Subject: Handling arm with stand, 300 a year

Hello,

We supply handling equipment to builders of presses and moulding machines, who sell it on as part of their own lines. We need a six-axis industrial robot arm on a floor stand. Some customers bolt the arm straight onto a machine bed, so it must come off its stand without rework.

It has to carry 10 kg at a reach of 1.8 m, measured from the vertical axis to the tool flange. The load's centre lies on the flange axis, up to 120 mm in front of it. With the tool pointing down and 1.5 m out, it must serve surfaces from 600 to 1,400 mm above the floor. It should swing through at least 300°, at 140°/s or more, and return to a point within ±0.1 mm. If the controller fails, the first three axes must still be stopped mechanically.

Grippers fit ISO 9409-1-31.5-4-M5. Our cabinet stands apart and supplies 220 V drives, with 5.1 kW of motor power in all. The arm is unplugged for shipping, and nobody should be able to cross the connections. The halls are dusty and poorly heated, 0 to 40 °C; we need IP50.

Arm and stand together may weigh 220 kg, because our customers lift them with small hoists. The stand's foot may take 550 x 500 mm of floor.

We plan on 300 a year and can pay about €11,000 each, without the cabinet. Most of that will go on bought drives, so please keep tooling and special parts down.

We expect a maker with general machining, sheet metal, welding and painting of its own, and outside suppliers for castings, forgings, mouldings, gears, heat treatment, plating, springs and electronics.

Regards,
Purchasing, handling systems

## Design

**What the load asks of each axis**

1. I start with the stretched arm, held level. The estimated link masses are 20 kg (upper arm), 19 kg (elbow), 11 kg (forearm) and 2.4 kg (wrist).
   - Shoulder: 9.81 × (20×0.33 + 19×0.79 + 11×1.37 + 2.4×1.68 + 10×1.87) = 583 N m.
   - Elbow: 9.81 × (19×0.08 + 11×0.66 + 2.4×0.97 + 10×1.16) = 223 N m.
   - Wrist bend: 9.81 × (10×0.226 + 2.4×0.05) = 23 N m.

**Reaching high tables from a removable stand**

2. The links are 710 mm and 925 mm, with the forearm 125 mm above the elbow axis and the shoulder 150 mm ahead of the vertical axis. The flange reaches 150 + 710 + √(125² + 1,031²) = 1,899 mm.

3. The shoulder is 460 mm above the arm's foot. With the arm on the floor, a bare flange touching a 1,400 mm surface 1.5 m out would put the wrist centre √(1,350² + 1,046²) = 1,708 mm from the shoulder, but the links span only 1,643 mm. A 400 mm riser cuts this to 1,497 mm. A taller cast base would do the same, but could not be left off for a machine bed. The riser is therefore a separate weldment of S235 plate and 40 x 40 x 4 tube, and the arm sits on it with four M12 screws and two dowels.

**A one-sided arm without a balancer**

4. A forked upper arm would need a second bearing at each end. I use a single casting beside the shoulder and bring the elbow back across, so the forearm lies on the centreline. The 42 kg beyond the elbow then hangs only about 44 mm from the middle of the shoulder reducer's bearing: roughly 18 N m, which that bearing can take.

5. A spring balancer is left out, because a stock 1.5 kW motor should just hold the arm: 6 × 121 × 0.85 = 617 N m.

**Turning the waist round thirteen leads**

6. A motor on the vertical axis would block the way for the cables. The 2 kW motor stands 96 mm to the side, and a 45:83 gear pair drives a hollow 59:1 cycloidal reducer. At 163°/s the motor turns 163 × 108.8 / 6 = 2,956 rpm.

7. The gears sit ahead of the reducer for accuracy. Their 0.15 mm backlash at 62.25 mm radius, divided by 59, is 0.08 mm at the flange. After the reducer it would be 4.6 mm. They are 16MnCr5, hobbed, case hardened and ground.

8. A steel tube keeps grease from the leads, and an acetal sleeve that turns with the turret guards them. The sleeve's press fit is 0.08 mm on 42 mm. Cooling by 20 K shrinks acetal about that much more than iron, so a screw keys it.

**Wrist motors in the fork**

9. Motors at the elbow would need concentric shafts down the forearm. Two 1.2 kg motors in the fork cost the elbow 9.81 × 1.2 × (0.760 + 0.685) = 17 N m, which it can spare. Toothed belts run along the two cheeks. One drives the bend reducer; the other drives the flange through a cross shaft and a mitre pair. Axes 4, 5 and 6 share one motor type, which helps the price.

**What each axis needs and has**

| Axis | Static need | Rated / peak | Drive |
|---|---|---|---|
| 1 | none | 265 / 660 N m | 2 kW, 108.8:1 |
| 2 | 583 N m | 615 / 1,500 | 1.5 kW, 121:1 |
| 3 | 223 N m | 280 / 600 | 1 kW, 105:1 |
| 4 | 23 N m, wrist bent square | 39 / 98 | 200 W, 100:1 |
| 5 | 23 N m | 25 / 56 | 200 W, 100:1 |
| 6 | none, load centred | 15 / 29 | 200 W, 80:1 |

10. The waist reducer's own bearing carries the turret. I estimate 1,700 N m of tilt at the shoulder's peak, against its 1,850 N m. With only 9 % in hand, this sum must be redone with weighed parts; if it passes 1,850 N m, the controller must lower the shoulder's peak. A crossed-roller bearing at the forearm's root shares the tilt there.

**Links that 300 a year can pay for**

11. Die-casting tools would not pay back at this volume, so the links are sand cast. Base (cast iron), collar and turret (ductile iron) sit low, where weight costs no torque. Upper arm, elbow, forearm tube, fork and wrist body are A356.

12. The forearm tube is 82 mm across with 6 mm walls. Even the elbow's full 600 N m gives 600,000 / 25,400 = 24 MPa in its plain length. Its screwed ends and fatigue must still be worked out.

**Stopping a runaway arm**

13. At the waist, a 20 mm 42CrMo4 dog meets a lug on the collar 2.5° past the travel. In a crash at full speed it is meant to bend, and is then replaced. That takes 48 kN × 0.138 m = 6.6 kN m, of which the friction of the collar's eight M8 screws holds only about 8 × 29 kN × 0.15 × 0.086 m = 3 kN m. Six 10 mm dowels between collar and base carry the other 3.6: 3,600 / 0.086 / 6 = 7,000 N each, or 89 MPa. Under the base, four M12 screws hold about 4 × 68 kN × 0.15 × 0.158 m = 6.4 kN m, and the foot's two dowels the rest. The shoulder and elbow stop on TPU pads 12 mm thick, which take the peak torque but not a full-speed crash.

**Cables that twist but don't rub**

14. Each motor has a power lead and an encoder lead. They make one greased coil in the base, free for 1.13 m: 165 / 1.13 = 146° a metre. The wrist leads coil again in the forearm tube, and lie free for at least 1.06 m between the inserts of elbow and fork: 170° a metre. I specify cable for ±180° a metre. A 28 mm conduit carries the leads of motors 3 to 6 past shoulder and elbow. Slit rubber inserts grip them, so no plug takes the pull.

15. Power and encoder sockets have different shell sizes, so they can't be crossed.

**Making**

- Sand cast and milled: base, collar, turret, arm links, fork, wrist body, side covers.
- Turned: cable tube, forearm root pieces, pulleys, trunnion, tool flange.
- Laser cut: riser plates, elbow lid, hatch, motor plates, screw rings, zero plates, gaskets.
- Milled from stock: base lid, back cover, conduit clamps.
- Bought: motors with brakes and absolute encoders, reducers, bearings, belts, seals, connectors.

**Assembly and service**

1. Weld the riser, then face its top.
2. Join base, collar and turret round the waist reducer. Push the cable tube in from below and the sleeve from above, then bolt all to the riser.
3. Fit the waist motor, then the shoulder reducer and motor.
4. Hang the upper arm, then the elbow with drives 3 and 4.
5. Build wrist and fork, tension the belts by sliding the motor plates, plug in the wrist leads and add the forearm.
6. Plug in the other leads, draw all the leads to the base with bare contacts first, lay the coil and close the covers.
7. Set the zeros on the engraved lines.

Lids and covers give access to motors 3 to 6 and to the belts. Keep the encoders powered while their battery is changed.

**Check against the brief**

- 10 kg, centre 120 mm out: not shown yet. Shoulder and wrist bend pass the static figures above by only 5 % and 7 %, on estimated masses. Weigh the links and work out the torques over a working cycle at 40 °C; a shortfall calls for a higher shoulder ratio or a stronger bend reducer.
- Reach 1.8 m: met, 1,899 mm.
- Surfaces 600 to 1,400 mm high at 1.5 m: met, within joint travel, with up to 250 mm of gripper and load under the flange.
- Swing 300° at 140°/s: angle met, 330°. The speed takes 2,539 rpm, and 2 kW at 7.7 N m means a rated 2,480; the supplier must confirm the motor's top speed for this and for 163°/s.
- ±0.1 mm: to be tested. No joint has an encoder on its output. The waist gears alone can take 0.08 mm, so the lost motion of all axes has to be added up first.
- Mechanical stops: waist to be tested; by the sums above, screws and dowels hold the collar at the 48 kN that bends the dog. Shoulder and elbow missed at full speed: I estimate their pads bottom above 42 % and 55 % of it with the arm stretched. After a hard overrun, renew the pads and check the castings for cracks. Before release both axes need buffers with a longer stroke, which may cost some travel. They must take about 1/0.42² = 5.7 and 1/0.55² = 3.3 times the energy the pads take, plus what a motor still pushing at its peak and the arm's weight add over that stroke. The model still lacks these longer-stroke buffers.
- Tool flange: met, four M5 on 31.5 mm, boss 40 h8, recess 20 H7.
- 220 V, 5.1 kW: met, 2 + 1.5 + 1 + 3 × 0.2.
- Connections that can't be crossed: met, shell sizes 28 and 24.
- IP50 and 0 to 40 °C: to be tested.
- 220 kg: estimated at 185 kg; weigh the first one.
- Foot 550 x 500 mm: met, 485 x 430.
- Arm off its stand: met, by undoing four M12 screws; the machine bed needs the same threads and two dowels.
- 300 a year: the processes suit it.
- €11,000: not costed; drives and castings need quotes. Sand castings, laser-cut plate and stock motors serve it.

Other weak spots: the conduit bends tighter than three diameters at the elbow gland, which must be turned or moved to ease it. Small voids are possible in the elbow's crown, the turret's stop lugs, the base and the side covers, so the first castings there are to be sectioned.

design.py (build123d, millimetres) builds the pieces and their assembly, and ends with product, the parts list, where each made piece names the folder of its shop programs. Its other words: bodies: what moves as one, the first standing still; joins: how the copies of a body hold; joints: a tree, each at 0 in the pose drawn; flexible: thin and springy; couples: gears, screws, belts and cables; cables: drawn only; order: each copy with the way it comes from, and how far; show: about six seconds of the product at work; stands: false if it is held, hung or bolted down; mounted: what a wall, door or bench holds; carries: the load of its use; yearly: how many are made in a year; spec: the ratings, loads, sizes and flows of such a product; drives: what moves each axis; tools: tool points with their payload. Part 1 of 5:

FILE: design.py
"""Six-axis industrial robot arm, 10 kg at 1.8 m, on its riser.

Each link has a frame of its own: x forward, y to the robot's left, z up. Round pieces are drawn along z.
"""
import functools
import math
from typing import NamedTuple

from build123d import *


# ---------------------------------------------------------------- Axes
RISER_H = 400  # the riser's height
SHOULDER_OUT, SHOULDER_UP = 150, 460
UPPER_ARM, ELBOW_UP, FOREARM = 710, 125, 925
POSE = {"waist": 11, "shoulder": -13, "elbow": 43, "roll": 0, "bend": 60, "twist": 15}
TRAVEL = {"waist": (-165, 165), "shoulder": (-80, 120), "elbow": (-145, 75), "roll": (-180, 180), "bend": (-115, 115), "twist": (-360, 360)}
SHOULDER, ROLL = (SHOULDER_OUT, SHOULDER_UP), (0, ELBOW_UP)  # where axis 2 crosses the turret, and axis 4 the elbow

BASE = Pos(0, 0, RISER_H) * Rot(0, 0, 180)
TURRET = BASE * Rot(0, 0, POSE["waist"])
ARM = TURRET * Pos(SHOULDER_OUT, 0, SHOULDER_UP) * Rot(0, POSE["shoulder"], 0)
ELBOW = ARM * Pos(0, 0, UPPER_ARM) * Rot(0, POSE["elbow"], 0)
FORE = ELBOW * Pos(0, 0, ELBOW_UP) * Rot(POSE["roll"], 0, 0)
WRIST = FORE * Pos(FOREARM, 0, 0) * Rot(0, POSE["bend"], 0)
TOOL = WRIST * Rot(POSE["twist"], 0, 0)

# ---------------------------------------------------------------- Shop sizes
STOCK, DRAFT = 2.5, 1.2  # machining stock on castings; draft in degrees
LEAD_IN, SLIP, TIGHT, RUN = 0.5, 0.04, 0.02, 0.2  # chamfer of bores and spigots; play of a pilot; grip of a press fit; play inside bought units
EDGE_BREAK = 0.3  # on the open edges of machined faces; it is cut but not drawn
WIDE_SLIP, SEAT_SLIP, BORING_HEAD = 0.15, 0.06, 100  # play of a pilot, and of a reducer, in a bore wider than the boring head takes
CORD, THIN_CORD, GLAND_W, GLAND_DEPTH = 2, 1, 1.3, 0.8  # O-ring cords; their recess at the mouth of a pilot bore, in cords
GASKET_T, ZERO_DEPTH = 0.5, 0.7  # rubber sheet under the covers; V-grooves of the zero lines
PITCH = {3: 0.5, 4: 0.7, 5: 0.8, 6: 1, 8: 1.25, 10: 1.5, 12: 1.75}
TAP_DRILL = {3: 2.5, 4: 3.3, 5: 4.2, 6: 5, 8: 6.8, 10: 8.5, 12: 10.2}
CLEARANCE = {3: 3.4, 4: 4.5, 5: 5.5, 6: 6.6, 8: 9, 10: 11, 12: 13.5}
COUNTERBORE = {3: 6.5, 4: 8, 5: 9.5, 6: 11, 8: 15, 10: 18, 12: 24}
CAP_HEAD = {3: (5.5, 2.5), 4: (7, 3), 5: (8.5, 4), 6: (10, 5), 8: (13, 6), 10: (16, 8), 12: (18, 10)}  # ISO 4762: across, key
SUNK_HEAD, DRILL_POINT = 2.24, 140  # ISO 10642 head over its thread; carbide drills
KEYS = {8: (2, 1), 11: (4, 1.8), 19: (6, 2.8), 22: (6, 2.8)}  # DIN 6885 by shaft: width, depth in the hub; keys h9 in keyways JS9, the fit for drives that reverse


# ---------------------------------------------------------------- Places and outlines
def way(side):
    return Vector(*(float(side[0] + "1") * (side[1] == axis) for axis in "XYZ"))


def point(side, at, u=0, v=0):
    """A point at that level along the side's axis; u and v are the other two coordinates, in the order x, y, z."""
    return Vector({"X": (at, u, v), "Y": (u, at, v), "Z": (u, v, at)}[side[-1]])


def seat(side, at=0, u=0, v=0):
    """A place on a face, with z pointing out to that side."""
    return Plane(point(side, at, u, v), (0, 1, 0) if side[1] == "X" else (1, 0, 0), way(side)).location


def polar(radius, angle, u=0, v=0):
    return u + radius * math.cos(math.radians(angle)), v + radius * math.sin(math.radians(angle))


def bolt_circle(across, count, start=0, centre=(0, 0)):
    return [polar(across / 2, start + 360 * k / count, *centre) for k in range(count)]


def grid(us, vs):
    return [(u, v) for u in us for v in vs]


def both(size, middle=0):
    return middle - size, middle + size


def oblong(us, vs, r=0):
    return [(us[0], vs[0], r), (us[1], vs[0], r), (us[1], vs[1], r), (us[0], vs[1], r)]


def disc(d, centre=(0, 0)):
    return oblong(both(d / 2, centre[0]), both(d / 2, centre[1]), d / 2)


def slot(length, width, centre, upright=False):
    long, short = (width, length) if upright else (length, width)
    return oblong(both(long / 2, centre[0]), both(short / 2, centre[1]), width / 2)


def eased(corners):
    """Each corner (u, v, size) as the points of its round (size over 0) or its chamfer (under 0)."""
    runs = []
    for before, corner, after in zip(corners[-1:] + corners[:-1], corners, corners[1:] + corners[:1]):
        p, size = Vector(corner[:2]), sum(corner[2:])
        back, on = (Vector(before[:2]) - p).normalized(), (Vector(after[:2]) - p).normalized()
        if size > 0:
            half = math.radians(back.get_angle(on)) / 2
            reach = size / math.tan(half)
            runs.append([p + back * reach, p + (back + on).normalized() * (size / math.sin(half) - size), p + on * reach])
        else:
            runs.append([p - back * size, p - on * size] if size else [p])
    return runs


def anticlockwise(corners):
    area = sum(a[0] * b[1] - a[1] * b[0] for a, b in zip(corners, corners[1:] + corners[:1]))
    return corners if area > 0 else corners[::-1]


def outline(corners):
    runs = eased(anticlockwise(corners))
    with BuildSketch() as shape:
        with BuildLine():
            for run, following in zip(runs, runs[1:] + runs[:1]):
                if len(run) > 1:
                    (ThreePointArc if len(run) == 3 else Line)(*run)
                if (run[-1] - following[0]).length > 1e-5:
                    Line(run[-1], following[0])
        make_face()
    return shape.sketch


def radii(profile):
    return [(d / 2, *rest) for d, *rest in profile]


# ---------------------------------------------------------------- Features
def prism(corners, side, start, end, draft=0, edge=0):
    """An outline drawn out toward that side, with draft, and the edge of its far end rounded."""
    place = seat(side, start)
    flip = Plane(place).y_dir.dot(point(side, 0, 0, 1))
    with BuildPart() as shape:
        extrude(outline([(u, v * flip, *r) for u, v, *r in corners]), abs(end - start), taper=draft)
        if edge:
            fillet(shape.edges().group_by(Axis.Z)[-1], edge)
    return place * shape.part


def pad(corners, side, start, end, draft=0, edge=0, mode=Mode.ADD):
    add(prism(corners, side, start, end, draft, edge), mode=mode)


def drafted(corners, axis, low, parting, high, edges=(0, 0), mode=Mode.ADD):
    """A cast body that narrows both ways from the parting."""
    with BuildPart() as shape:
        pad(corners, "-" + axis, parting, low, DRAFT, edges[0])
        pad(corners, "+" + axis, parting, high, DRAFT, edges[1])
    add(shape.part, mode=mode)


def turned(profile):
    """A profile of (diameter, z, round or chamfer) corners, revolved about z."""
    with BuildPart() as shape:
        revolve(Plane.XZ * outline(radii(profile)), Axis.Z)
    return shape.part


def spin(profile, axis="Z", centre=(0, 0), mode=Mode.ADD):
    add(seat("+" + axis, 0, *centre) * turned(profile), mode=mode)


def rod(d, start, end):
    return [(0, start), (d, start), (d, end), (0, end)]


def tube(outside, inside, start, end, edge=0):
    return [(inside, start, edge), (outside, start, edge), (outside, end, edge), (inside, end, edge)]


class Holes(NamedTuple):
    """Holes drilled from one side: plain, tapped, reamed or sunk; recess is a counterbore's depth, fine a fine thread's pitch."""
    side: str
    at: float
    spots: list
    size: float
    depth: float
    kind: str = "plain"
    recess: float = 0
    frames: tuple = (Location(),)
    fine: float = 0

    @property
    def drill(self):
        if self.fine:
            return self.size - self.fine
        return round(self.size - 0.2, 1) if self.kind == "reamed" else (TAP_DRILL if self.kind == "tapped" else CLEARANCE)[self.size]

    @property
    def drilled(self):
        return self.depth + (3 * (self.fine or PITCH[self.size]) if self.kind == "tapped" else self.kind == "reamed")

    def seats(self, grip=0):
        return [frame * seat(self.side, self.at, *spot) * Pos(0, 0, grip) for frame in self.frames for spot in self.spots]

    def cutters(self):
        if self.kind in ("tapped", "reamed"):
            mouth = [(self.size, 0), (self.size, -self.depth), (self.drill, -self.depth)]
        elif self.kind == "sunk":
            mouth = [(SUNK_HEAD * self.size, 0), (self.drill, (self.drill - SUNK_HEAD * self.size) / 2)]
        elif self.recess:
            mouth = [(COUNTERBORE[self.size], 0), (COUNTERBORE[self.size], -self.recess), (self.drill, -self.recess)]
        else:
            mouth = [(self.drill, 0)]
        tip = self.drilled + self.drill / 2 / math.tan(math.radians(DRILL_POINT / 2))
        hole = turned([(0, 0.5), (mouth[0][0], 0.5), *mouth, (self.drill, -self.drilled), (0, -tip)])
        return [place * hole for place in self.seats()]


class Bore(NamedTuple):
    """A stepped bore in the face at that level: steps of (diameter, floor, lead-in)."""
    side: str
    at: float
    centre: tuple
    steps: list

    def cutters(self):
        out, level, profile = sum(way(self.side)), 0, []
        for d, floor, lead in self.steps:
            profile += [(d + 2 * lead, level), (d, level - lead)] if lead else [(d, level)]
            level = (floor - self.at) * out
            profile += [(d, level)]
        return [seat(self.side, self.at, *self.centre) * turned([(0, STOCK + 1), (profile[0][0], STOCK + 1), *profile, (0, level)])]


class Spigot(NamedTuple):
    """A pilot left standing between its top and the face round it."""
    side: str
    top: float
    face: float
    d: float
    around: float

    def cutters(self):
        high = abs(self.top - self.face)
        profile = [(self.d, 0), (self.around, 0), (self.around, high + 1), (self.d - 2 * LEAD_IN, high + 1), (self.d - 2 * LEAD_IN, high), (self.d, high - LEAD_IN)]
        return [seat(self.side, self.face) * turned(profile)]


class Flat(NamedTuple):
    """A milled face, pocket or window: all that stands over the level inside the outline goes."""
    side: str
    at: float
    corners: list
    rise: float = STOCK + 1

    def cutters(self):
        return [prism(self.corners, self.side, self.at, self.at + self.rise * sum(way(self.side)))]


class ZeroLine(NamedTuple):
    """A V-groove across the face at that level, which runs out at both ends."""
    side: str
    at: float
    ends: list

    def cutters(self):
        start, end = (point(self.side, self.at, *spot) for spot in self.ends)
        vee = [(0, -ZERO_DEPTH), (3, 3 - ZERO_DEPTH), (-3, 3 - ZERO_DEPTH)]
        return [Plane(start, end - start, way(self.side)).location * prism(vee, "+X", 0, (end - start).length)]


def machine(*features):
    for feature in features:
        add(feature.cutters(), mode=Mode.SUBTRACT)


def sealed(side, at, d, cord=CORD):
    """The first step of a pilot bore: the recess of its O-ring."""
    return d + 2 * GLAND_W * cord, at - GLAND_DEPTH * cord * sum(way(side)), 0


def seated(d):
    """The pilot that goes into a seat of that size."""
    return d - (SLIP if d <= BORING_HEAD else SEAT_SLIP)


def keyway(shaft, start, end):
    wide, deep = KEYS[shaft]
    pad(oblong((0, shaft / 2 + deep), both(wide / 2)), "+Z", start, end, mode=Mode.SUBTRACT)


def key(shaft, start, end):
    wide, deep = KEYS[shaft]
    pad(oblong((0, shaft / 2 + deep - RUN), both(wide / 2)), "+Z", start, end)


def plate(corners, thickness, *cutouts):
    """A flat piece from z = 0 up, less its cut-outs."""
    extrude(outline(corners), thickness, dir=(0, 0, 1))
    for cutout in cutouts:
        extrude(outline(cutout), thickness, dir=(0, 0, 1), mode=Mode.SUBTRACT)


def screw_holes(spots, size):
    return [disc(CLEARANCE[size], spot) for spot in spots]


# ---------------------------------------------------------------- Bought units
class Motor(NamedTuple):
    """An AC servo with brake and absolute encoder. Its flange lies on z = 0, the shaft points up, the leads leave toward +x."""
    frame: int
    pilot: int
    circle: int
    screw: int
    flange: int
    body: int
    end_plate: int
    cap_d: int
    cap: int
    shaft: int
    shoulder: float
    shaft_end: float
    end_screw: int
    pilot_h: int
    wires: tuple  # diameters of its two leads

    @property
    def leads(self):
        """Power and brake, then encoder: x and z of each outlet."""
        return (self.frame / 2, -min(self.body * 0.6, 64)), (self.cap_d / 2, -self.body - self.end_plate - self.cap / 2)

    @property
    def end_thread(self):
        return Holes("+Z", self.shaft_end, [(0, 0)], self.end_screw, 3 * self.end_screw, "tapped")

    def bolts(self, centre=(0, 0)):
        return bolt_circle(self.circle, 4, 45, centre)


WAIST_MOTOR = Motor(130, 110, 145, 8, 12, 168, 14, 88, 46, 22, 7, 58, 6, 6, (9, 6))
SHOULDER_MOTOR = Motor(130, 110, 145, 8, 12, 108, 14, 92, 32, 22, 7, 58, 6, 6, (9, 6))
ELBOW_MOTOR = Motor(80, 70, 90, 5, 8, 110, 6, 70, 22, 19, 4, 35, 5, 3, (9, 4.5))
WRIST_MOTOR = Motor(60, 50, 70, 4, 6, 70, 4, 54, 18, 11, 3.5, 18.7, 4, 3, (5.5, 4.5))  # axes 4, 5 and 6, ordered with a short shaft
SOCKET_DS, SOCKET_H, PLUG_D, PLUG_REACH, PLUG_TAIL = (22, 24), 16, 27, 67, 36  # screwed elbow plugs of the two large motors: power and encoder differ in their thread
MOTOR_LABEL, MOTOR_LABEL_T = oblong(both(20), (-100, -26), 2), 0.8  # their rating plates
SMALL_SOCKETS, OUTLET_H, RIM_H, BARB = {9: 16, 5.5: 12, 4.5: 10}, 5, 2, 0.4  # square sockets of the small motors, a size for each lead
LATCH_T, TONGUE_H, SMALL_TAIL = 1.2, 3, 6  # their latched plugs


class Reducer(NamedTuple):
    """A reducer along z: diameters, and levels along its joint's axis."""
    flange_d: int
    flange: tuple
    pilot_d: int
    case: tuple
    output_d: int
    output: tuple
    circle: int
    bolts: int
    bolt: int
    output_circle: int
    output_bolts: int
    output_bolt: int
    ratio: float

    @property
    def grip(self):
        return self.flange[1] - self.flange[0]

    def case_spots(self, centre=(0, 0)):
        return bolt_circle(self.circle, self.bolts, 180 / self.bolts, centre)

    def output_spots(self, centre=(0, 0)):
        return bolt_circle(self.output_circle, self.output_bolts, 180 / self.output_bolts, centre)

    def dowel_spot(self, centre=(0, 0)):
        return [polar(self.output_circle / 2, 0, *centre)]


REDUCER_1 = Reducer(185, (226, 244), 150, (210, 274), 130, (205, 276), 169, 12, 8, 108, 12, 8, 59)  # hollow cycloidal, C25 size, for a tilting moment of 1850 N m
REDUCER_2 = Reducer(189, (-58, -40), 160, (-66, -22), 130, (-78, -4), 174, 12, 8, 104, 10, 10, 121)  # cycloidal, 80N size
REDUCER_3 = Reducer(159, (-54, -36), 133, (-66, -14), 112, (-74, -9), 146, 12, 6, 88, 8, 8, 105)  # cycloidal, 42N size
REDUCER_4 = Reducer(110, (160, 178), 90, (152, 190), 76, (166, 191), 102, 12, 4, 58, 8, 5, 50)  # hollow strain wave, size 25
REDUCER_5 = Reducer(90, (-48, -42), 76, (-48, -32), 66, (-42, -22), 84, 8, 3, 42, 8, 4, 100)  # flat strain wave, size 20
REDUCER_6 = Reducer(63, (66, 79), 48, (48, 79), 51, (60, 90), 57.5, 6, 3, 46.5, 16, 3, 80)  # flat strain wave, size 17
BEARINGS = {"RB7013": (70, 100, 13), "6809": (45, 58, 7), "6901": (12, 24, 6)}  # bore, outside, width
WAIST_SEAL, ROLL_SEAL, SHAFT_SEAL = (45, 58, 7), (75, 90, 6), (15, 28, 5)  # lip seals
DOWEL, LARGE_DOWEL, CRASH_DOWEL = (6, 16), (8, 20), (10, 20)  # ISO 2338, half in each piece
DOWEL_GRIP, DOWEL_PLAY = -0.015, 0.05  # their two reamers
DOWEL_SLOT_L = 8  # the dowel of a reducer's carrier stands in a radial slot: the pilot centres, the dowel only clocks
SEATS = {"RB7013": BEARINGS["RB7013"][1], "6809": BEARINGS["6809"][1] + TIGHT, "6901": BEARINGS["6901"][1] - TIGHT / 2}  # H7 and clamped; G7 and sliding; N7
SHOULDER_CORD = 1.5  # the O-ring of reducer 2 lies between its pilot and its close bolt circle
HUB_RING, CARRIER_RING = 80, 66  # O-rings inside the bolt circles of the carriers: axis 2; axes 1 and 3
GREASE_PLUG, PLUG_PITCH = 8, 1  # DIN 906, a fill and an outlet in each cycloidal reducer's room and the mitre gears'; drawn without their taper

# ---------------------------------------------------------------- Stop pads and zero plates
PAD_L, PAD_W, PAD_T, PAD_PITCH, PAD_RECESS = 30, 25, 12, 16, 8  # the button heads lie 5.8 under the face, which the peak torque presses in by 4.5
PAD_OUTLINE = oblong(both(PAD_L / 2), both(PAD_W / 2), 3)
PAD_SPOTS = grid(both(PAD_PITCH / 2), [0])
PAD_HOLES = Holes("+Z", PAD_T, PAD_SPOTS, 4, PAD_T, recess=PAD_RECESS)
MARK_T, TICK = 1.5, (0.2, 0.3)  # zero plates; width and depth of their engraved line
MARK_SPOTS, STRIP_SPOTS, POST_PLATE_SPOTS = grid(both(8), [0]), grid((-16, -7), [0]), grid(both(9), [-9])
MARK_OUTLINE = oblong(both(13), both(4.5), 1)
STRIP_OUTLINE = oblong(both(21), both(6), 1)
POST_PLATE_OUTLINE = [(-17, -16, 3), (17, -16, 3), (12, 18, 3), (-12, 18, 3)]


def pad_threads(*frames):
    return Holes("+Z", 0, PAD_SPOTS, 4, 8, "tapped", frames=frames)


def dowel_holes(side, at, spots, fit, pin=DOWEL):
    d, length = pin
    return Holes(side, at, spots, d + fit, length / 2 + (fit > 0), "reamed")


def dowel_slot(unit, centre=(0, 0)):
    """In the floor of the seat that takes a reducer's carrier."""
    (d, length), (spot,) = DOWEL, unit.dowel_spot(centre)
    deep = length / 2 + 1
    return Flat("+Y", unit.output[0] - deep, slot(DOWEL_SLOT_L, d + DOWEL_PLAY, spot), deep)


def plug_threads(side, at, spots, depth):
    return Holes(side, at, spots, GREASE_PLUG, depth, "tapped", fine=PLUG_PITCH)


def bond_thread(side, at, spot):
    return Holes(side, at, [spot], 4, 10, "tapped")


def mark_threads(spots, frame):
    return Holes("+Z", 0, spots, 3, 5.5, "tapped", frames=(frame,))


# ---------------------------------------------------------------- Base
FOOT_HALF, FOOT_T, FOOT_PITCH, LUG_D, LUG_T = 133, 18, 224, 50, 22
FOOT_SPOTS = grid(both(FOOT_PITCH / 2), both(FOOT_PITCH / 2))
FOOT_DOWELS = [(80, FOOT_PITCH / 2), (-80, -FOOT_PITCH / 2)]  # locate the foot on the riser
BASE_H, CONE_TOP_D, CONE_FOOT_D, CONE_BLEND = 192, 208, 238, 12
BOX_BACK, BOX_HALF, BOX_H = -183, 87, 163
BULGE_HALF, BULGE_OUT, BULGE_H = 80, -131, 145
POST_X, POST_Y, POST_H = (-176, -149), (49, 68), 202
BASE_WALL, BASE_DECK, BASE_PILOT_D = 9, 16, 145
LID_X, LID_Z, LID_FACE, LID_T, LID_RIM, LID_BEVEL = (-176, -98), (44, 148), 83, 10, 12, 2
LID_CENTRE, LID_HALF = (sum(LID_X) / 2, sum(LID_Z) / 2), ((LID_X[1] - LID_X[0]) / 2, (LID_Z[1] - LID_Z[0]) / 2)
LID_SPOTS = grid(both(LID_HALF[0] - 7), both(LID_HALF[1] - 7))
PANEL_FACE, PANEL_HALF, PANEL_Z, PANEL_T = -179, (70, 52), 92, 4  # socket panel on the back
PANEL_SPOTS = grid(both(PANEL_HALF[0] - 7), (-PANEL_HALF[1] + 7, 0, PANEL_HALF[1] - 7))
INLETS = [((-32, 0), 44, 40, 51), ((34, 0), 38, 35, 44)]  # flange sockets, size 28 for power and size 24 for the encoders: spot, thread, screw pitch, flange
INLET_SPOTS = [spot for spot, *_ in INLETS]
INLET_BOLTS = [bolt for (u, v), _, pitch, _ in INLETS for bolt in grid(both(pitch / 2, u), both(pitch / 2, v))]
INLET_T, INLET_OUT, INLET_IN, MAINS_PLUG_L = 3, 20, 16, 70
LID_BACK, PANEL_BACK = LID_FACE + GASKET_T, PANEL_FACE - GASKET_T
LID_PLACE, PANEL_PLACE = seat("+Y", LID_BACK, *LID_CENTRE), seat("-X", PANEL_BACK, 0, PANEL_Z)
LID_OPENING, PANEL_OPENING = oblong(both(LID_HALF[0] - LID_RIM), both(LID_HALF[1] - LID_RIM), 8), oblong(both(PANEL_HALF[0] - 14), both(PANEL_HALF[1] - 12), 8)
COLLAR_SPOTS, COLLAR_DOWEL = bolt_circle(172, 8, 22.5), [(86, 0)]
CRASH_SPOTS = [polar(86, angle) for angle in (45, 90, 135, 180, 225, 315)]  # these dowels keep the collar from slipping while the stop dog bends; the grease way runs at 270

BASE_SOLE = Flat("-Z", 0, oblong(both(FOOT_HALF + 8), both(FOOT_HALF + 8)))
BASE_DATUM = Flat("-Z", FOOT_T + 2, oblong((FOOT_HALF - 1, FOOT_HALF + 30), both(60), 10), FOOT_T + 6)
BASE_TOP = Flat("+Z", BASE_H, disc(CONE_TOP_D + 10))
BASE_PILOT = Bore("+Z", BASE_H, (0, 0), [(BASE_PILOT_D, BASE_H - 7, LEAD_IN)])
FOOT_HOLES = Holes("+Z", LUG_T + 2, FOOT_SPOTS, 12, LUG_T + 3, recess=2)
TOOLING_HOLES = Holes("+Z", FOOT_T, [(FOOT_PITCH / 2, -80), (FOOT_PITCH / 2, 80), (-80, FOOT_PITCH / 2)], 8, FOOT_T + STOCK + 1)  # hold the casting on the mill
COLLAR_THREADS = Holes("+Z", BASE_H, COLLAR_SPOTS, 8, BASE_DECK + 3, "tapped")
BASE_DOWEL = dowel_holes("+Z", BASE_H, COLLAR_DOWEL, DOWEL_GRIP)
BASE_CRASH_DOWELS = dowel_holes("+Z", BASE_H, CRASH_SPOTS, DOWEL_GRIP, CRASH_DOWEL)
SOLE_DOWELS = dowel_holes("-Z", 0, FOOT_DOWELS, DOWEL_PLAY, LARGE_DOWEL)
LID_SEAT = Flat("+Y", LID_FACE, oblong(both(LID_HALF[0] + 3, LID_CENTRE[0]), both(LID_HALF[1] + 3, LID_CENTRE[1]), 8), 9)
LID_WINDOW = Flat("+Y", LID_FACE - 14, [(LID_CENTRE[0] + u, LID_CENTRE[1] + v, r) for u, v, r in LID_OPENING], 15)
LID_THREADS = Holes("+Z", -GASKET_T, LID_SPOTS, 4, 12, "tapped", frames=(LID_PLACE,))
PANEL_SEAT = Flat("-X", PANEL_FACE, oblong(both(PANEL_HALF[0] + 3), both(PANEL_HALF[1] + 3, PANEL_Z), 8), 5)
PANEL_WINDOW = Flat("-X", PANEL_FACE + 14, [(u, PANEL_Z + v, r) for u, v, r in PANEL_OPENING], 15)
PANEL_THREADS = Holes("+Z", -GASKET_T, PANEL_SPOTS, 5, 12, "tapped", frames=(PANEL_PLACE,))

BOARD_HALF, BOARD_T, BOARD_STAND = (24, 37), 1.6, 6  # encoder back-up board inside the side lid
BOARD_SPOTS = grid(both(BOARD_HALF[0] - 4.5), both(BOARD_HALF[1] - 4.5))
BOARD_PLUG = (9, 24)  # JST XH, to the encoder socket
BOARD_PLACE = LID_PLACE * Rot(180, 0, 0) * Pos(0, 0, BOARD_STAND)
LID_OUTLINE = oblong(both(LID_HALF[0]), both(LID_HALF[1]), 7)
LID_HOLES = Holes("+Z", LID_T, LID_SPOTS, 4, LID_T, recess=4)
LID_SPARES = Holes("+Z", LID_T, grid(both(12.5), [-12.5]), 4, LID_T + 2, "tapped")  # for a cable clip; shut by screws
BOARD_THREADS = Holes("-Z", 0, BOARD_SPOTS, 3, 6, "tapped")
PANEL_OUTLINE = oblong(both(PANEL_HALF[0]), both(PANEL_HALF[1]), 6)
INLET_THREADS = Holes("+Z", PANEL_T, INLET_BOLTS, 3, PANEL_T + 1.5, "tapped")
RATING_OUTLINE, RATING_T = oblong(both(24), (-4, 35), 2), 0.5
# Earth studs, each with a serrated washer and its lugs on a face that is masked from the paint: on the panel, and on a shelf in the base behind it
EARTH_RING, LUG_L, LUG_BARREL, EARTH_WIRE = (8, 4.3, 0.8), 15, (5, 8), 3.5  # washer and eye; a lug's length, and its barrel's diameter and length; 2.5 mm2
LUG_MOUTH = (LUG_L, 0, (LUG_BARREL[0] + EARTH_RING[2]) / 2)
EARTH_SHELF = (-149, -33, (53, 69))  # its front, its end, and its levels
EARTH_THREAD = Holes("-Z", 0, [(0, 30)], 4, PANEL_T + 2, "tapped")
BASE_EARTH = bond_thread("-X", PANEL_WINDOW.at, (EARTH_SHELF[1] - 9, sum(EARTH_SHELF[2]) / 2))
BAR_L, BAR_HALF, BAR_T, BAR_Y, BAR_Z, BAR_SCREWS = 80, 10, 8, INLET_SPOTS[0][0], 119, both(5)  # the harness is tied to this bar over the power socket
TIE_X, TIE_W, TIE_T, BUNDLE_R = (60, 72), 4.8, 1.2, 16
BAR_OUTLINE = [(0, -BAR_HALF), (BAR_L, -BAR_HALF, 5), (BAR_L, BAR_HALF, 5), (0, BAR_HALF)]
BAR_PLACE = Pos(PANEL_BACK, BAR_Y, BAR_Z)
BAR_THREADS = Holes("-X", 0, grid(BAR_SCREWS, [BAR_T / 2]), 4, 10, "tapped")

# ---------------------------------------------------------------- Riser
RISER_X, RISER_HALF, RISER_PLATE_T, RISER_TOP_T = (-175, 200), 160, 20, 19  # the top is faced after welding
RISER_FOOT_T, RISER_FOOT_RIM, ANCHOR_D, RISER_HOLE_D = 15, 55, 18, 170
LEG_W, LEG_WALL, LEG_R, LEG_INSET, WALL_T, WALL_OUT = 40, 4, 6, 26, 3, 8
LEG_L = RISER_H - RISER_TOP_T - RISER_FOOT_T
LEG_X, LEG_Y = (RISER_X[0] + LEG_INSET, RISER_X[1] - LEG_INSET), both(RISER_HALF - LEG_INSET)
RISER_TOP_OUTLINE = oblong(RISER_X, both(RISER_HALF), 4)
RISER_FOOT_OUTLINE = oblong((RISER_X[0] - RISER_FOOT_RIM, RISER_X[1] + RISER_FOOT_RIM), both(RISER_HALF + RISER_FOOT_RIM), 15)
ANCHOR_SPOTS = grid((RISER_X[0] - RISER_FOOT_RIM / 2, RISER_X[1] + RISER_FOOT_RIM / 2), both(RISER_HALF + RISER_FOOT_RIM / 2))
RISER_FOOT_CUTOUTS = [disc(RISER_HOLE_D), *(disc(ANCHOR_D, s) for s in ANCHOR_SPOTS)]
RISER_VENTS = Holes("+Z", RISER_FOOT_T, grid(LEG_X, LEG_Y), 6, RISER_FOOT_T + 1)  # one under each leg
SIDE_WALL_OUTLINE = oblong((LEG_X[0] + LEG_W / 2, LEG_X[1] - LEG_W / 2), (0, LEG_L))
END_WALL_OUTLINE = oblong(both(LEG_Y[1] - LEG_W / 2), (0, LEG_L))
RISER_FACE = Flat("+Z", RISER_TOP_T, oblong((RISER_X[0] - 2, RISER_X[1] + 2), both(RISER_HALF + 2)))
RISER_THREADS = Holes("+Z", RISER_TOP_T, FOOT_SPOTS, 12, RISER_TOP_T + 4, "tapped")
RISER_EYE_THREADS = RISER_THREADS._replace(spots=grid(LEG_X, LEG_Y))  # four eyes DIN 580 M12 hoist the riser with the arm on it
RISER_DOWELS = dowel_holes("+Z", RISER_TOP_T, FOOT_DOWELS, DOWEL_GRIP, LARGE_DOWEL)
RISER_TOP_PLACE, RISER_LEG_PLACE = BASE * Pos(0, 0, -RISER_TOP_T), BASE * Pos(0, 0, -RISER_TOP_T - LEG_L)

# ---------------------------------------------------------------- Axis 1: collar, cable tube and gears
COLLAR_TOP, STOP_LUG_X, STOP_LUG_HALF, STOP_LUG_Z, STOP_ROOT = 241, 141, 14, (210, 236), (115, 32)
COLLAR_PARTING, COLLAR_FLOOR, COLLAR_BORE_D, COLLAR_SPIGOT = sum(STOP_LUG_Z) / 2, 208, 188, BASE_H - 5
COLLAR_PAD_X, COLLAR_PAD_FACE, COLLAR_PAD_Z, COLLAR_STRIP_FACE, COLLAR_STRIP_Z = -46, 92, 222, 103, 217
COLLAR_PAD_PLACE = seat("+Y", COLLAR_PAD_FACE, COLLAR_PAD_X, COLLAR_PAD_Z) * Rot(0, 0, 90)
COLLAR_STRIP_PLACE = seat("+Y", COLLAR_STRIP_FACE, 0, COLLAR_STRIP_Z) * Rot(0, 0, -90)
GEAR_ROOM_TOP = 301
SEAL_FLOOR = GEAR_ROOM_TOP + WAIST_SEAL[2]
CABLE_TUBE_D, CABLE_BORE_D, CABLE_TUBE_TOP = WAIST_SEAL[0], 40, SEAL_FLOOR - 0.5  # keeps the grease in
CABLE_FLANGE_D, CABLE_FLANGE_T, CABLE_TUBE_SPOTS = 72, 4, bolt_circle(62, 4, 45)
# Grease goes in through the collar's right side, under reducer 1, and rises through it to the plugs in the turret
GREASE_WAY_Z, GREASE_RISE_R, GREASE_SUMP = 198, 28, REDUCER_1.output[0] - GLAND_DEPTH * CORD
COLLAR_SOLE = Flat("-Z", COLLAR_SPIGOT, disc(BASE_PILOT_D + 10))
COLLAR_PILOT = Spigot("-Z", COLLAR_SPIGOT, BASE_H, BASE_PILOT_D - WIDE_SLIP, CONE_TOP_D + 30)
COLLAR_TUBE_BORE = Bore("-Z", COLLAR_SPIGOT, (0, 0), [sealed("-Z", COLLAR_SPIGOT, CABLE_TUBE_D), (CABLE_TUBE_D, COLLAR_FLOOR + 4, LEAD_IN)])
CARRIER_HOLES = Holes("-Z", COLLAR_SPIGOT, REDUCER_1.output_spots(), REDUCER_1.output_bolt, 25)
CABLE_TUBE_THREADS = Holes("-Z", COLLAR_SPIGOT, CABLE_TUBE_SPOTS, 4, 10, "tapped")
COLLAR_DOWEL_HOLE = dowel_holes("-Z", BASE_H, COLLAR_DOWEL, DOWEL_PLAY)
COLLAR_CRASH_HOLES = dowel_holes("-Z", BASE_H, CRASH_SPOTS, DOWEL_PLAY, CRASH_DOWEL)
COLLAR_RIM = Flat("+Z", COLLAR_TOP, disc(CONE_TOP_D + 10))
COLLAR_BORE = Bore("+Z", COLLAR_TOP, (0, 0), [(COLLAR_BORE_D, COLLAR_FLOOR, LEAD_IN), (REDUCER_1.output_d, REDUCER_1.output[0], LEAD_IN), (CARRIER_RING + 2 * CORD, GREASE_SUMP, 0)])
COLLAR_HOLES = Holes("+Z", COLLAR_FLOOR, COLLAR_SPOTS, 8, COLLAR_FLOOR - BASE_H + 1, recess=8.5)
COLLAR_GREASE = plug_threads("-Y", -CONE_TOP_D / 2, [(0, GREASE_WAY_Z)], 10)
GREASE_WAY = Holes("-Y", COLLAR_GREASE.at, COLLAR_GREASE.spots, 6, CONE_TOP_D / 2 - GREASE_RISE_R)
GREASE_RISE = Holes("+Z", GREASE_SUMP, [(0, -GREASE_RISE_R)], 5, GREASE_SUMP - GREASE_WAY_Z + 4)
STOP_LUG_END = Flat("+Z", STOP_LUG_Z[0] - 2, oblong((STOP_LUG_X, STOP_LUG_X + 30), both(30), 10), 32)
COLLAR_PAD_SEAT = Flat("+Y", COLLAR_PAD_FACE, oblong((COLLAR_PAD_X - 26, COLLAR_PAD_X + PAD_W / 2 + 2), (COLLAR_PAD_Z - PAD_L / 2 - 3, COLLAR_TOP + 10), 6), 9)
COLLAR_STRIP_SEAT = Flat("+Y", COLLAR_STRIP_FACE, oblong(both(18), both(36, COLLAR_STRIP_Z), 6))
COLLAR_PAD_THREADS, COLLAR_STRIP_THREADS = pad_threads(COLLAR_PAD_PLACE), mark_threads(STRIP_SPOTS, COLLAR_STRIP_PLACE)
CABLE_TUBE = [(CABLE_BORE_D, COLLAR_SPIGOT - CABLE_FLANGE_T, -1), (CABLE_FLANGE_D, COLLAR_SPIGOT - CABLE_FLANGE_T, -LEAD_IN), (CABLE_FLANGE_D, COLLAR_SPIGOT),
              (CABLE_TUBE_D - SLIP, COLLAR_SPIGOT), (CABLE_TUBE_D - SLIP, CABLE_TUBE_TOP, -1), (CABLE_BORE_D, CABLE_TUBE_TOP, -1)]
CABLE_TUBE_HOLES = Holes("-Z", COLLAR_SPIGOT - CABLE_FLANGE_T, CABLE_TUBE_SPOTS, 4, CABLE_FLANGE_T + 1)
# The waist sleeve turns with the turret and lines the cable tube, so that the leads touch no steel; a sealing insert in its mouth grips them
GUIDE_D, GUIDE_Z, GUIDE_BOSS = 45, (180, 358), (58, 332)
GUIDE_SEAT_D, GUIDE_SEAT, GUIDE_BORE, GUIDE_MOUTH = 42, GUIDE_BOSS[1] - 1, 35, (39, 336)
INSERT_T, INSERT_SQUEEZE, GLAND_SQUEEZE, INSERT_SLIT, CAP_SQUEEZE = 12, 1.5, 1, 0.1, 0.6  # rubber inserts are pressed into their bores
WAIST_SLEEVE = [(GUIDE_BORE, GUIDE_Z[0], 1.2), (CABLE_BORE_D - 1, GUIDE_Z[0], -LEAD_IN), (CABLE_BORE_D - 1, SEAL_FLOOR + 1), (GUIDE_SEAT_D - 1, SEAL_FLOOR + 1), (GUIDE_SEAT_D + 0.08, SEAL_FLOOR + 3), (GUIDE_SEAT_D + 0.08, GUIDE_SEAT),
                (GUIDE_D, GUIDE_SEAT), (GUIDE_D, GUIDE_Z[1], -LEAD_IN), (GUIDE_MOUTH[0], GUIDE_Z[1], 2), GUIDE_MOUTH, (GUIDE_BORE, GUIDE_MOUTH[1])]
GUIDE_SCREW_AT, GUIDE_SCREW_FACE = (0, 327), 27.5  # a screw through the turret's boss keys the sleeve; its tip stays inside the sleeve's wall
GUIDE_HOLE = Holes("+Y", GUIDE_SEAT_D / 2, [GUIDE_SCREW_AT], 4, 5)

MODULE, GEAR_TEETH, PINION_TEETH, BACKLASH, PRESSURE_ANGLE = 1.5, 83, 45, 0.075, 20  # case hardened, with ground flanks
GEAR_Z, GEAR_WEB, GEAR_RIM_D, GEAR_SPOTS = (285, 298), 292, 108, bolt_circle(70, 6)
PINION_HUB_D, PINION_OVER, PINION_WASHER_D, PINION_WASHER_T = 36, 0.5, 30, 3
MOTOR_1_ANGLE, MOTOR_1_FACE = 162, 338
MOTOR_1_AT = polar(MODULE * (GEAR_TEETH + PINION_TEETH) / 2, MOTOR_1_ANGLE)
GEAR_BORE_D, REDUCER_1_BORE = 56, 49
GEAR_TIP_D, PINION_TIP_D = MODULE * (GEAR_TEETH + 2), MODULE * (PINION_TEETH + 2)
GEAR_BLANK = [(GEAR_BORE_D, GEAR_Z[0], -LEAD_IN), (GEAR_TIP_D, GEAR_Z[0], -LEAD_IN), (GEAR_TIP_D, GEAR_Z[1], -LEAD_IN), (GEAR_RIM_D, GEAR_Z[1]),
              (GEAR_RIM_D - 12, GEAR_WEB), (GEAR_BORE_D, GEAR_WEB, -LEAD_IN)]
GEAR_HOLES = Holes("+Z", GEAR_WEB, GEAR_SPOTS, 5, GEAR_WEB - GEAR_Z[0] + 1)
PINION_FACE = (MOTOR_1_FACE - GEAR_Z[1] - 2, WAIST_MOTOR.shaft_end + PINION_OVER)
PINION_BLANK = [(WAIST_MOTOR.shaft, WAIST_MOTOR.shoulder, -LEAD_IN), (PINION_HUB_D, WAIST_MOTOR.shoulder, -LEAD_IN), (PINION_HUB_D, PINION_FACE[0], 1),
                (PINION_TIP_D, PINION_FACE[0], -LEAD_IN), (PINION_TIP_D, PINION_FACE[1], -LEAD_IN), (WAIST_MOTOR.shaft, PINION_FACE[1], -LEAD_IN)]
PINION_WASHER = tube(PINION_WASHER_D, CLEARANCE[WAIST_MOTOR.end_screw], 0, PINION_WASHER_T)

# ---------------------------------------------------------------- Turret
TURRET_SOLE, RING_D, RING_TOP, DRUM_D, DRUM_TOP = REDUCER_1.flange[1], 238, 259, 212, 316
EAR_X, EAR_Y, EAR_TOP = (52, 72), 123, 265
MOTOR_PAD, MOTOR_PAD_T, PINION_BOSS_D, PINION_ROOM_D, PINION_ROOM_FLOOR = 134, 18, 92, 76, 268
HOUSING_D, HOUSING_FACE, HOUSING_EDGE, HOUSING_NECK_D, HOUSING_NECK, MOTOR_2_FACE = 224, -66, -24, 150, -4, 41
MOTOR_2_LAND = 9  # how much of the cored bore is machined for the motor's pilot
WEB_Y, WEB = (-62, -32), [(-6, DRUM_TOP - 6), (176, DRUM_TOP - 8, 8), (200, 380), (60, 440)]
APRON_X, APRON_T, APRON_Y, APRON_Z, APRON_TIP = 168, 10, 48, (306, 354), (226, 458)
LIFT_BOSS, EYE_AT, EYE_FACE = (oblong((72, 104), (500, 536), 4), (HOUSING_EDGE - 2, 12)), (88, 0), 534
LOBE_W, LOBE_ROOT = 30, 66  # the bosses of the shoulder motor's screws, round its barrel
POST_FACES, OVERRUN = (14, -2), (7, 2)  # the arm's post has radial faces, which meet the radial faces of the pads flat, so far past the travel
STOP_ANGLES = 90 - POST_FACES[0] - TRAVEL["shoulder"][1] - OVERRUN[0], 90 - POST_FACES[1] - TRAVEL["shoulder"][0] + OVERRUN[1]
STOP_R, STOP_Y, STOP_LUG_L = 130, -46, 40  # the stops of axis 2
# The dog's buffer meets the collar's lug 2.5 degrees past the travel; in a crash at full speed the dog bends 8 mm at 48 kN, and is then renewed
DOG_AT, DOG_D, DOG_Z, DOG_HEAD, BUFFER_D, DOG_RELIEF, TAIL_HALF = (-138, 0), 20, (204, 290), (26, 207), 32, (30, 258), 20
TAIL_END, DOG_SCREW_Z = DOG_AT[0] - TAIL_HALF, DOG_Z[1] - 10
DOG = [(0, DOG_Z[0]), (DOG_HEAD[0], DOG_Z[0], -LEAD_IN), DOG_HEAD, (DOG_D - SLIP, DOG_HEAD[1]), (DOG_D - SLIP, DOG_Z[1], -1), (0, DOG_Z[1])]
DOG_THREAD = Holes("-X", -DOG_D / 2, [(0, DOG_SCREW_Z)], 6, DOG_D + 2, "tapped")
DOG_BUFFER = tube(BUFFER_D, DOG_D, DOG_HEAD[1], TURRET_SOLE - 0.5, -LEAD_IN)
TURRET_MARK_FACE, TURRET_MARK_Z = DRUM_D / 2 - 1.5, 276
TURRET_MARK_PLACE = seat("+Y", TURRET_MARK_FACE, 0, TURRET_MARK_Z)
STOP_PLACES = [Pos(SHOULDER_OUT, STOP_Y, SHOULDER_UP) * Rot(0, -angle, 0) * Pos(STOP_R, 0, 0) * Rot(flip, 0, 0) * Pos(0, 0, -PAD_T) for angle, flip in zip(STOP_ANGLES, (0, 180))]

TURRET_UNDER = Flat("-Z", TURRET_SOLE, oblong((TAIL_END - 6, RING_D / 2 + 6), both(EAR_Y + 6)))
WAIST_BORE = Bore("-Z", TURRET_SOLE, (0, 0), [sealed("-Z", TURRET_SOLE, REDUCER_1.pilot_d), (REDUCER_1.pilot_d, GEAR_ROOM_TOP, LEAD_IN), (WAIST_SEAL[1], SEAL_FLOOR, LEAD_IN), (GUIDE_SEAT_D, GUIDE_BOSS[1] + 1, 0)])
GUIDE_RECESS = Bore("+Z", GUIDE_BOSS[1], (0, 0), [(GUIDE_D + 1, GUIDE_SEAT, 0)])
GUIDE_SCREW_SEAT = Flat("+Z", DRUM_TOP + 3, oblong(both(15), (GUIDE_SCREW_FACE, GUIDE_SCREW_FACE + 22), 9), GUIDE_BOSS[1] - DRUM_TOP)
GUIDE_THREAD = Holes("+Y", GUIDE_SCREW_FACE, [GUIDE_SCREW_AT], GUIDE_HOLE.size, 8.5, "tapped")
REDUCER_1_THREADS = Holes("-Z", TURRET_SOLE, REDUCER_1.case_spots(), REDUCER_1.bolt, 14, "tapped")
DOG_ROOM = Bore("-Z", TURRET_SOLE, DOG_AT, [(*DOG_RELIEF, 0), (DOG_D, DOG_RELIEF[1] + 2, 1)])
DOG_SEAT = Holes("-Z", DOG_RELIEF[1], [DOG_AT], DOG_D, DOG_Z[1] - DOG_RELIEF[1] + 1, "reamed")
DOG_HOLE = Holes("-X", TAIL_END, [(0, DOG_SCREW_Z)], DOG_THREAD.size, TAIL_HALF, recess=2)
EYE_SEAT, EYE_THREAD = Flat("+Z", EYE_FACE, disc(31, EYE_AT), 20), Holes("+Z", EYE_FACE, [EYE_AT], 12, 22, "tapped")  # an eye DIN 580 M12 hoists the folded arm
MOTOR_1_SEAT = Flat("+Z", MOTOR_1_FACE, oblong(both(MOTOR_PAD / 2 + 2, MOTOR_1_AT[0]), both(MOTOR_PAD / 2 + 2, MOTOR_1_AT[1])))
MOTOR_1_BORE = Bore("+Z", MOTOR_1_FACE, MOTOR_1_AT, [sealed("+Z", MOTOR_1_FACE, WAIST_MOTOR.pilot), (WAIST_MOTOR.pilot, MOTOR_1_FACE - WAIST_MOTOR.pilot_h - 1, LEAD_IN)])
MOTOR_1_THREADS = Holes("+Z", MOTOR_1_FACE, WAIST_MOTOR.bolts(MOTOR_1_AT), WAIST_MOTOR.screw, MOTOR_PAD_T + 3, "tapped")
WAIST_GREASE = plug_threads("+Z", DRUM_TOP, [(24, 58), (-26, -58)], 20)
SHOULDER_OUTLET = plug_threads("-X", SHOULDER_OUT - MOTOR_PAD / 2 + 1, [(20, SHOULDER_UP)], 18)
HOUSING_RIM = Flat("-Y", HOUSING_FACE, disc(HOUSING_D + 6, SHOULDER))
SHOULDER_BORE = Bore("-Y", HOUSING_FACE, SHOULDER, [(REDUCER_2.flange_d + 5, REDUCER_2.flange[1], LEAD_IN), sealed("-Y", REDUCER_2.flange[1], REDUCER_2.pilot_d, SHOULDER_CORD), (REDUCER_2.pilot_d, REDUCER_2.case[1] + 2, LEAD_IN),
                     (SHOULDER_MOTOR.pilot, MOTOR_2_FACE + STOCK + 0.5, 0)])
REDUCER_2_THREADS = Holes("-Y", REDUCER_2.flange[1], REDUCER_2.case_spots(SHOULDER), REDUCER_2.bolt, 14, "tapped")
MOTOR_2_SEAT = Flat("+Y", MOTOR_2_FACE, oblong(both(MOTOR_PAD / 2 + 2, SHOULDER_OUT), both(MOTOR_PAD / 2 + 2, SHOULDER_UP)))
MOTOR_2_BORE = Bore("+Y", MOTOR_2_FACE, SHOULDER, [sealed("+Y", MOTOR_2_FACE, SHOULDER_MOTOR.pilot), (SHOULDER_MOTOR.pilot, MOTOR_2_FACE - 3, LEAD_IN)])
MOTOR_2_THREADS = Holes("+Y", MOTOR_2_FACE, SHOULDER_MOTOR.bolts(SHOULDER), SHOULDER_MOTOR.screw, 16, "tapped")
TURRET_MARK_SEAT = Flat("+Y", TURRET_MARK_FACE, oblong(both(22), both(8, TURRET_MARK_Z), 6))
TURRET_MARK_THREADS, STOP_THREADS = mark_threads(MARK_SPOTS, TURRET_MARK_PLACE), pad_threads(*STOP_PLACES)
EAR_ENDS = [Flat("+Y", EAR_Y - 1, oblong((x[0] - 4, x[1] + 4), (TURRET_SOLE - 8, EAR_TOP + 8), 6)) for x in (EAR_X, (-EAR_X[1], -EAR_X[0]))]
EAR_THREADS = Holes("+Y", EAR_Y - 1, grid(both(sum(EAR_X) / 2), both(4.5, (TURRET_SOLE + EAR_TOP) / 2)), 4, 8, "tapped")
WAIST_ZERO = ZeroLine("+Y", RING_D / 2 - 0.3, grid([0], (TURRET_SOLE - 5, RING_TOP + 3)))  # in line with the turret's plate, over the collar's strip

# ---------------------------------------------------------------- Upper arm
ARM_PARTING, ARM_WALL, ARM_ROOM_Z = -98, 7, (92, 580)  # wall and hollow
HUB_D, HUB_FACE, HUB_POCKET_D, HUB_FLOOR = 198, -68, 132, -96
HEAD_D, HEAD_FACE, HEAD_POCKET_D, HEAD_FLOOR, LAND_R, LAND_X = 172, -70, 110, -90, 122, (-61, 49)
HEAD = (0, UPPER_ARM)
# Rows along the arm: z, half width, outer face, inner face, outer corner radius
HUB_ROWS = [(-68, 44, -104, -84, 4), (-38, 68, -113, -84, 7), (18, 79, -136, -84, 8), (80, 79, -154, -85, 8)]
BEAM_ROWS = [HUB_ROWS[-1], (170, 67, -149, -86, 8), (260, 59, -143, -83, 8), (350, 57, -137, -79, 8), (440, 57, -133, -76, 8), (530, 58, -131, -74, 8), (615, 60, -129, -73, 8)]
HEAD_ROWS = [BEAM_ROWS[-1], (665, 65, -119, -73, 8), (715, 66, -110, -73, 7), (765, 44, -104, -73, 4)]
ARM_POST_X, ARM_POST_Z, ARM_POST_END, ARM_POST_FLARE = 14, (115, 151), -38, (27, -72)
SPARE_ROWS, SPARE_PITCH = ((-25, 567, -74.5), (-10, 167, -86.5)), 18  # x, z and face of the threads for a user's brackets; shut by screws
WASHER_RING_T, WASHER_RING_W = 5, 2  # steel rings under the screws of hub and head; their width in screw diameters
CORE_HOLE_D, CORE_HOLES = 40, ((175, -148), (395, -135))  # z and face of the plugged core holes
CORE_PLUG_SUNK, CORE_PLUG_H, CORE_BOSS_T = 1.5, 7, 12  # each plug is driven onto a shoulder, with sealant
CLAMPS, CONDUIT_D = ((280, -144), (545, -134)), 28  # z and face of the conduit clamps
TIE_BOSS_D, TIE_BOSS_AT, TIE_BOSS_END = 26, (34, 465), -147
CLAMP_X, CLAMP_HALF, CLAMP_W, CLAMP_WALL, CLAMP_FOOT, CLAMP_PITCH = -10, 35, 26, 4, 6, 59
CLAMP_PLACES = [seat("-Y", face, CLAMP_X, z) for z, face in CLAMPS]
CLAMP_SPOTS = grid(both(CLAMP_PITCH / 2), [0])
CLAMP_OUT, CLAMP_ARCH = CONDUIT_D / 2 + CLAMP_WALL, CONDUIT_D - 1  # the arch squeezes the conduit
CLAMP_OUTLINE = [(-CLAMP_HALF, 0), (-CONDUIT_D / 2, 0), (-CONDUIT_D / 2, CLAMP_ARCH, CONDUIT_D / 2), (CONDUIT_D / 2, CLAMP_ARCH, CONDUIT_D / 2), (CONDUIT_D / 2, 0), (CLAMP_HALF, 0),
                 (CLAMP_HALF, CLAMP_FOOT, 1), (CLAMP_OUT, CLAMP_FOOT, 6.5), (CLAMP_OUT, CONDUIT_D + CLAMP_WALL, CLAMP_OUT), (-CLAMP_OUT, CONDUIT_D + CLAMP_WALL, CLAMP_OUT), (-CLAMP_OUT, CLAMP_FOOT, 6.5), (-CLAMP_HALF, CLAMP_FOOT, 1)]
CLAMP_HOLES = Holes("+Z", CLAMP_FOOT, CLAMP_SPOTS, 5, CLAMP_FOOT + 1)
HOOK_R, HOOK_ANGLES, HOOK_T = (91, 121), (-97, -144), PAD_W
HOOK_SCREW_R, HOOK_SCREW_ANGLES = both(7, sum(HOOK_R) / 2), (-106, -118)
HOOK_DOWEL_SPOTS = [polar(sum(HOOK_R) / 2, angle) for angle in (-101, -112)]  # they take the blow
HOOK_MIDDLE, HOOK_SPREAD = sum(HOOK_ANGLES) / 2, math.cos(math.radians(HOOK_ANGLES[0] - HOOK_ANGLES[1]) / 2)
HOOK_OUTLINE = [polar(HOOK_R[0], HOOK_ANGLES[0]), (*polar(HOOK_R[0] / HOOK_SPREAD, HOOK_MIDDLE), HOOK_R[0]), polar(HOOK_R[0], HOOK_ANGLES[1]),
                polar(HOOK_R[1], HOOK_ANGLES[1]), (*polar(HOOK_R[1] / HOOK_SPREAD, HOOK_MIDDLE), HOOK_R[1]), polar(HOOK_R[1], HOOK_ANGLES[0])]
HOOK_PLACE = seat("-Y", HEAD_FACE + HOOK_T, *HEAD)
HOOK_HOLES = Holes("-Z", 0, [polar(*spot) for spot in grid(HOOK_SCREW_R, HOOK_SCREW_ANGLES)], 6, HOOK_T + 1, recess=6.5)
HOOK_DOWELS = dowel_holes("+Z", HOOK_T, HOOK_DOWEL_SPOTS, DOWEL_PLAY, LARGE_DOWEL)
HOOK_PAD_PLACES = [Pos(0, 0, HOOK_T / 2) * Rot(0, 0, angle) * Pos(sum(HOOK_R) / 2, 0, 0) * Rot(flip, 0, 0) for angle, flip in zip(HOOK_ANGLES, (-90, 90))]
HOOK_PAD_THREADS = pad_threads(*HOOK_PAD_PLACES)
POST_PLATE_PLACE = seat("+Y", ARM_POST_END, ARM_POST_X, sum(ARM_POST_Z) / 2)
SHOULDER_ZERO = ZeroLine("+Z", SHOULDER_UP + math.sqrt((HOUSING_D / 2 - 0.3)**2 - ARM_POST_X**2), grid([SHOULDER_OUT + ARM_POST_X], (HOUSING_FACE - 6, HOUSING_EDGE + 3)))  # under the post plate's line


def post_outline(grow):
    (low, high), (front, back) = ARM_POST_Z, (math.tan(math.radians(angle)) for angle in POST_FACES)
    return [(low * back - grow, low - min(grow, 2), 3), (low * front + grow, low - min(grow, 2), 3), (high * front + grow, high + min(grow, 2), 3), (high * back - grow, high + min(grow, 2), 3)]


def washer_ring(unit):
    """Outline, thickness and cut-outs of the ring under the screws of a reducer's carrier."""
    wide = WASHER_RING_W * unit.output_bolt
    return disc(unit.output_circle + wide), WASHER_RING_T, [*screw_holes(unit.output_spots(), unit.output_bolt), disc(unit.output_circle - wide)]


HUB_RIM = Flat("+Y", HUB_FACE, disc(HUB_D + 2))
HUB_BORE = Bore("+Y", HUB_FACE, (0, 0), [(REDUCER_2.output_d, REDUCER_2.output[0], LEAD_IN), (HUB_RING + 2 * CORD, REDUCER_2.output[0] - GLAND_DEPTH * CORD, 0)])
HUB_HOLES = Holes("+Y", REDUCER_2.output[0], REDUCER_2.output_spots(), REDUCER_2.output_bolt, 22)
HUB_SLOT = dowel_slot(REDUCER_2)
HEAD_RIM = Flat("+Y", HEAD_FACE, oblong(both(HEAD_D / 2 + 2), (UPPER_ARM - LAND_R - 2, UPPER_ARM + HEAD_D / 2 + 2)))
HEAD_BORE = Bore("+Y", HEAD_FACE, HEAD, [(REDUCER_3.output_d, REDUCER_3.output[0], LEAD_IN), (CARRIER_RING + 2 * CORD, REDUCER_3.output[0] - GLAND_DEPTH * CORD, 0)])
HEAD_HOLES = Holes("+Y", REDUCER_3.output[0], REDUCER_3.output_spots(HEAD), REDUCER_3.output_bolt, 20)
HEAD_SLOT = dowel_slot(REDUCER_3, HEAD)
HOOK_THREADS = Holes("+Y", HEAD_FACE, [(u, UPPER_ARM + v) for u, v in HOOK_HOLES.spots], HOOK_HOLES.size, 14, "tapped")
LAND_DOWELS = dowel_holes("+Y", HEAD_FACE, [(u, UPPER_ARM + v) for u, v in HOOK_DOWEL_SPOTS], DOWEL_GRIP, LARGE_DOWEL)
HEAD_ZERO = ZeroLine("+Y", HEAD_FACE, grid((-HEAD_D / 2 - 3, -REDUCER_3.output_d / 2 + 3), [UPPER_ARM]))  # faces the barrel's notch
SPARE_THREADS = [Holes("+Y", face, grid((x - SPARE_PITCH, x, x + SPARE_PITCH), [z]), 4, ARM_WALL + 2, "tapped") for x, z, face in SPARE_ROWS]
SPARE_SEATS = [Flat("+Y", holes.at, disc(9, spot), 2) for holes in SPARE_THREADS for spot in holes.spots]
ARM_POST_FACE = Flat("+Y", ARM_POST_END, post_outline(4))
POST_PLATE_THREADS = mark_threads(POST_PLATE_SPOTS, POST_PLATE_PLACE)
HUB_SEAT, HEAD_SEAT = Flat("-Y", HUB_FLOOR, disc(HUB_POCKET_D - 6)), Flat("-Y", HEAD_FLOOR, disc(HEAD_POCKET_D - 5, HEAD), HEAD_FLOOR - HUB_FLOOR + STOCK + 0.5)
HUB_GREASE = plug_threads("-Y", HUB_FLOOR, [(0, 0)], 21)
HEAD_GREASE = plug_threads("-Y", HEAD_FLOOR, [HEAD], 19)
CORE_BORES = [Bore("-Y", face, (0, z), [(CORE_HOLE_D + 8, face + 1, 0), (CORE_HOLE_D, face + CORE_PLUG_SUNK + CORE_PLUG_H, LEAD_IN)]) for z, face in CORE_HOLES]
CLAMP_SEATS = [Flat("-Y", face, oblong(both(CLAMP_HALF + 6, CLAMP_X), both(CLAMP_W / 2 + 6, z))) for z, face in CLAMPS]
CLAMP_THREADS = Holes("+Z", 0, CLAMP_SPOTS, 5, 13, "tapped", frames=tuple(CLAMP_PLACES))
EARTH_BOSS_D, EARTH_BOSS_AT, EARTH_BOSS_FACE = 16, (-40, 242), -152  # for the strap from the turret
ARM_EARTH_SEAT, ARM_EARTH = Flat("-Y", EARTH_BOSS_FACE, disc(EARTH_BOSS_D + 3, EARTH_BOSS_AT)), bond_thread("-Y", EARTH_BOSS_FACE, EARTH_BOSS_AT)
ARM_TIP = Flat("+Y", ARM_PARTING - 14, oblong(both(40), (-HUB_D / 2 - 26, -HUB_D / 2 + 1.5), 10), 48)

# ---------------------------------------------------------------- Elbow
BARREL_R, BARREL_Y, BARREL_FRONT, SLANT = 86, (-66, 162), 136, 39
ELBOW_Y, ELBOW_BACK, ELBOW_STEP, ELBOW_TOP, BROW_X, BROW_TOP, CHIN_X = (-22, 75), -12, 110, 264, 165, 250, 185
NOSE_D, NOSE_FACE, ELBOW_WALL, ELBOW_LID_T, BACK_COVER_T, BACK_COVER_FOOT = 140, 193, 9, 3, 9, 118
DOME_D, DOME_H, DOME_DRAFT, DOME_BOSS, COVE = 54, 8, 15, (13, 4), 12
CROWN_X, CROWN_Y, CROWN_H = (10, 100), (12, 60), 10
CORNER_BOSS_D, CORNER_BOSSES = 18, grid((ELBOW_STEP - 9.5, 55), (ELBOW_Y[0] + 9.5, ELBOW_Y[1] - 9.5))
FRONT_LUG_ANGLE, BACK_LUG_ANGLE = HOOK_ANGLES[0] + TRAVEL["elbow"][1] + 3, HOOK_ANGLES[1] + TRAVEL["elbow"][0] - 3
ELBOW_LUG = [polar(PAD_T, FRONT_LUG_ANGLE + 90, *polar(70, FRONT_LUG_ANGLE)), (*polar(PAD_T, FRONT_LUG_ANGLE + 90, *polar(122, FRONT_LUG_ANGLE)), 4), (124, 22, 4), (70, 45)]
BACK_LUG = [polar(back, BACK_LUG_ANGLE - 90, *polar(r, BACK_LUG_ANGLE)) for r, back in ((70, PAD_T), (140, PAD_T), (140, PAD_T + 16), (70, PAD_T + 20))]
PORT_D, PORT_AT, PORT_CAP = 36, (128, 208), (42, 2, 8)  # in the right wall, to guide the roll belt on and gauge it; its cap: across, head, stem
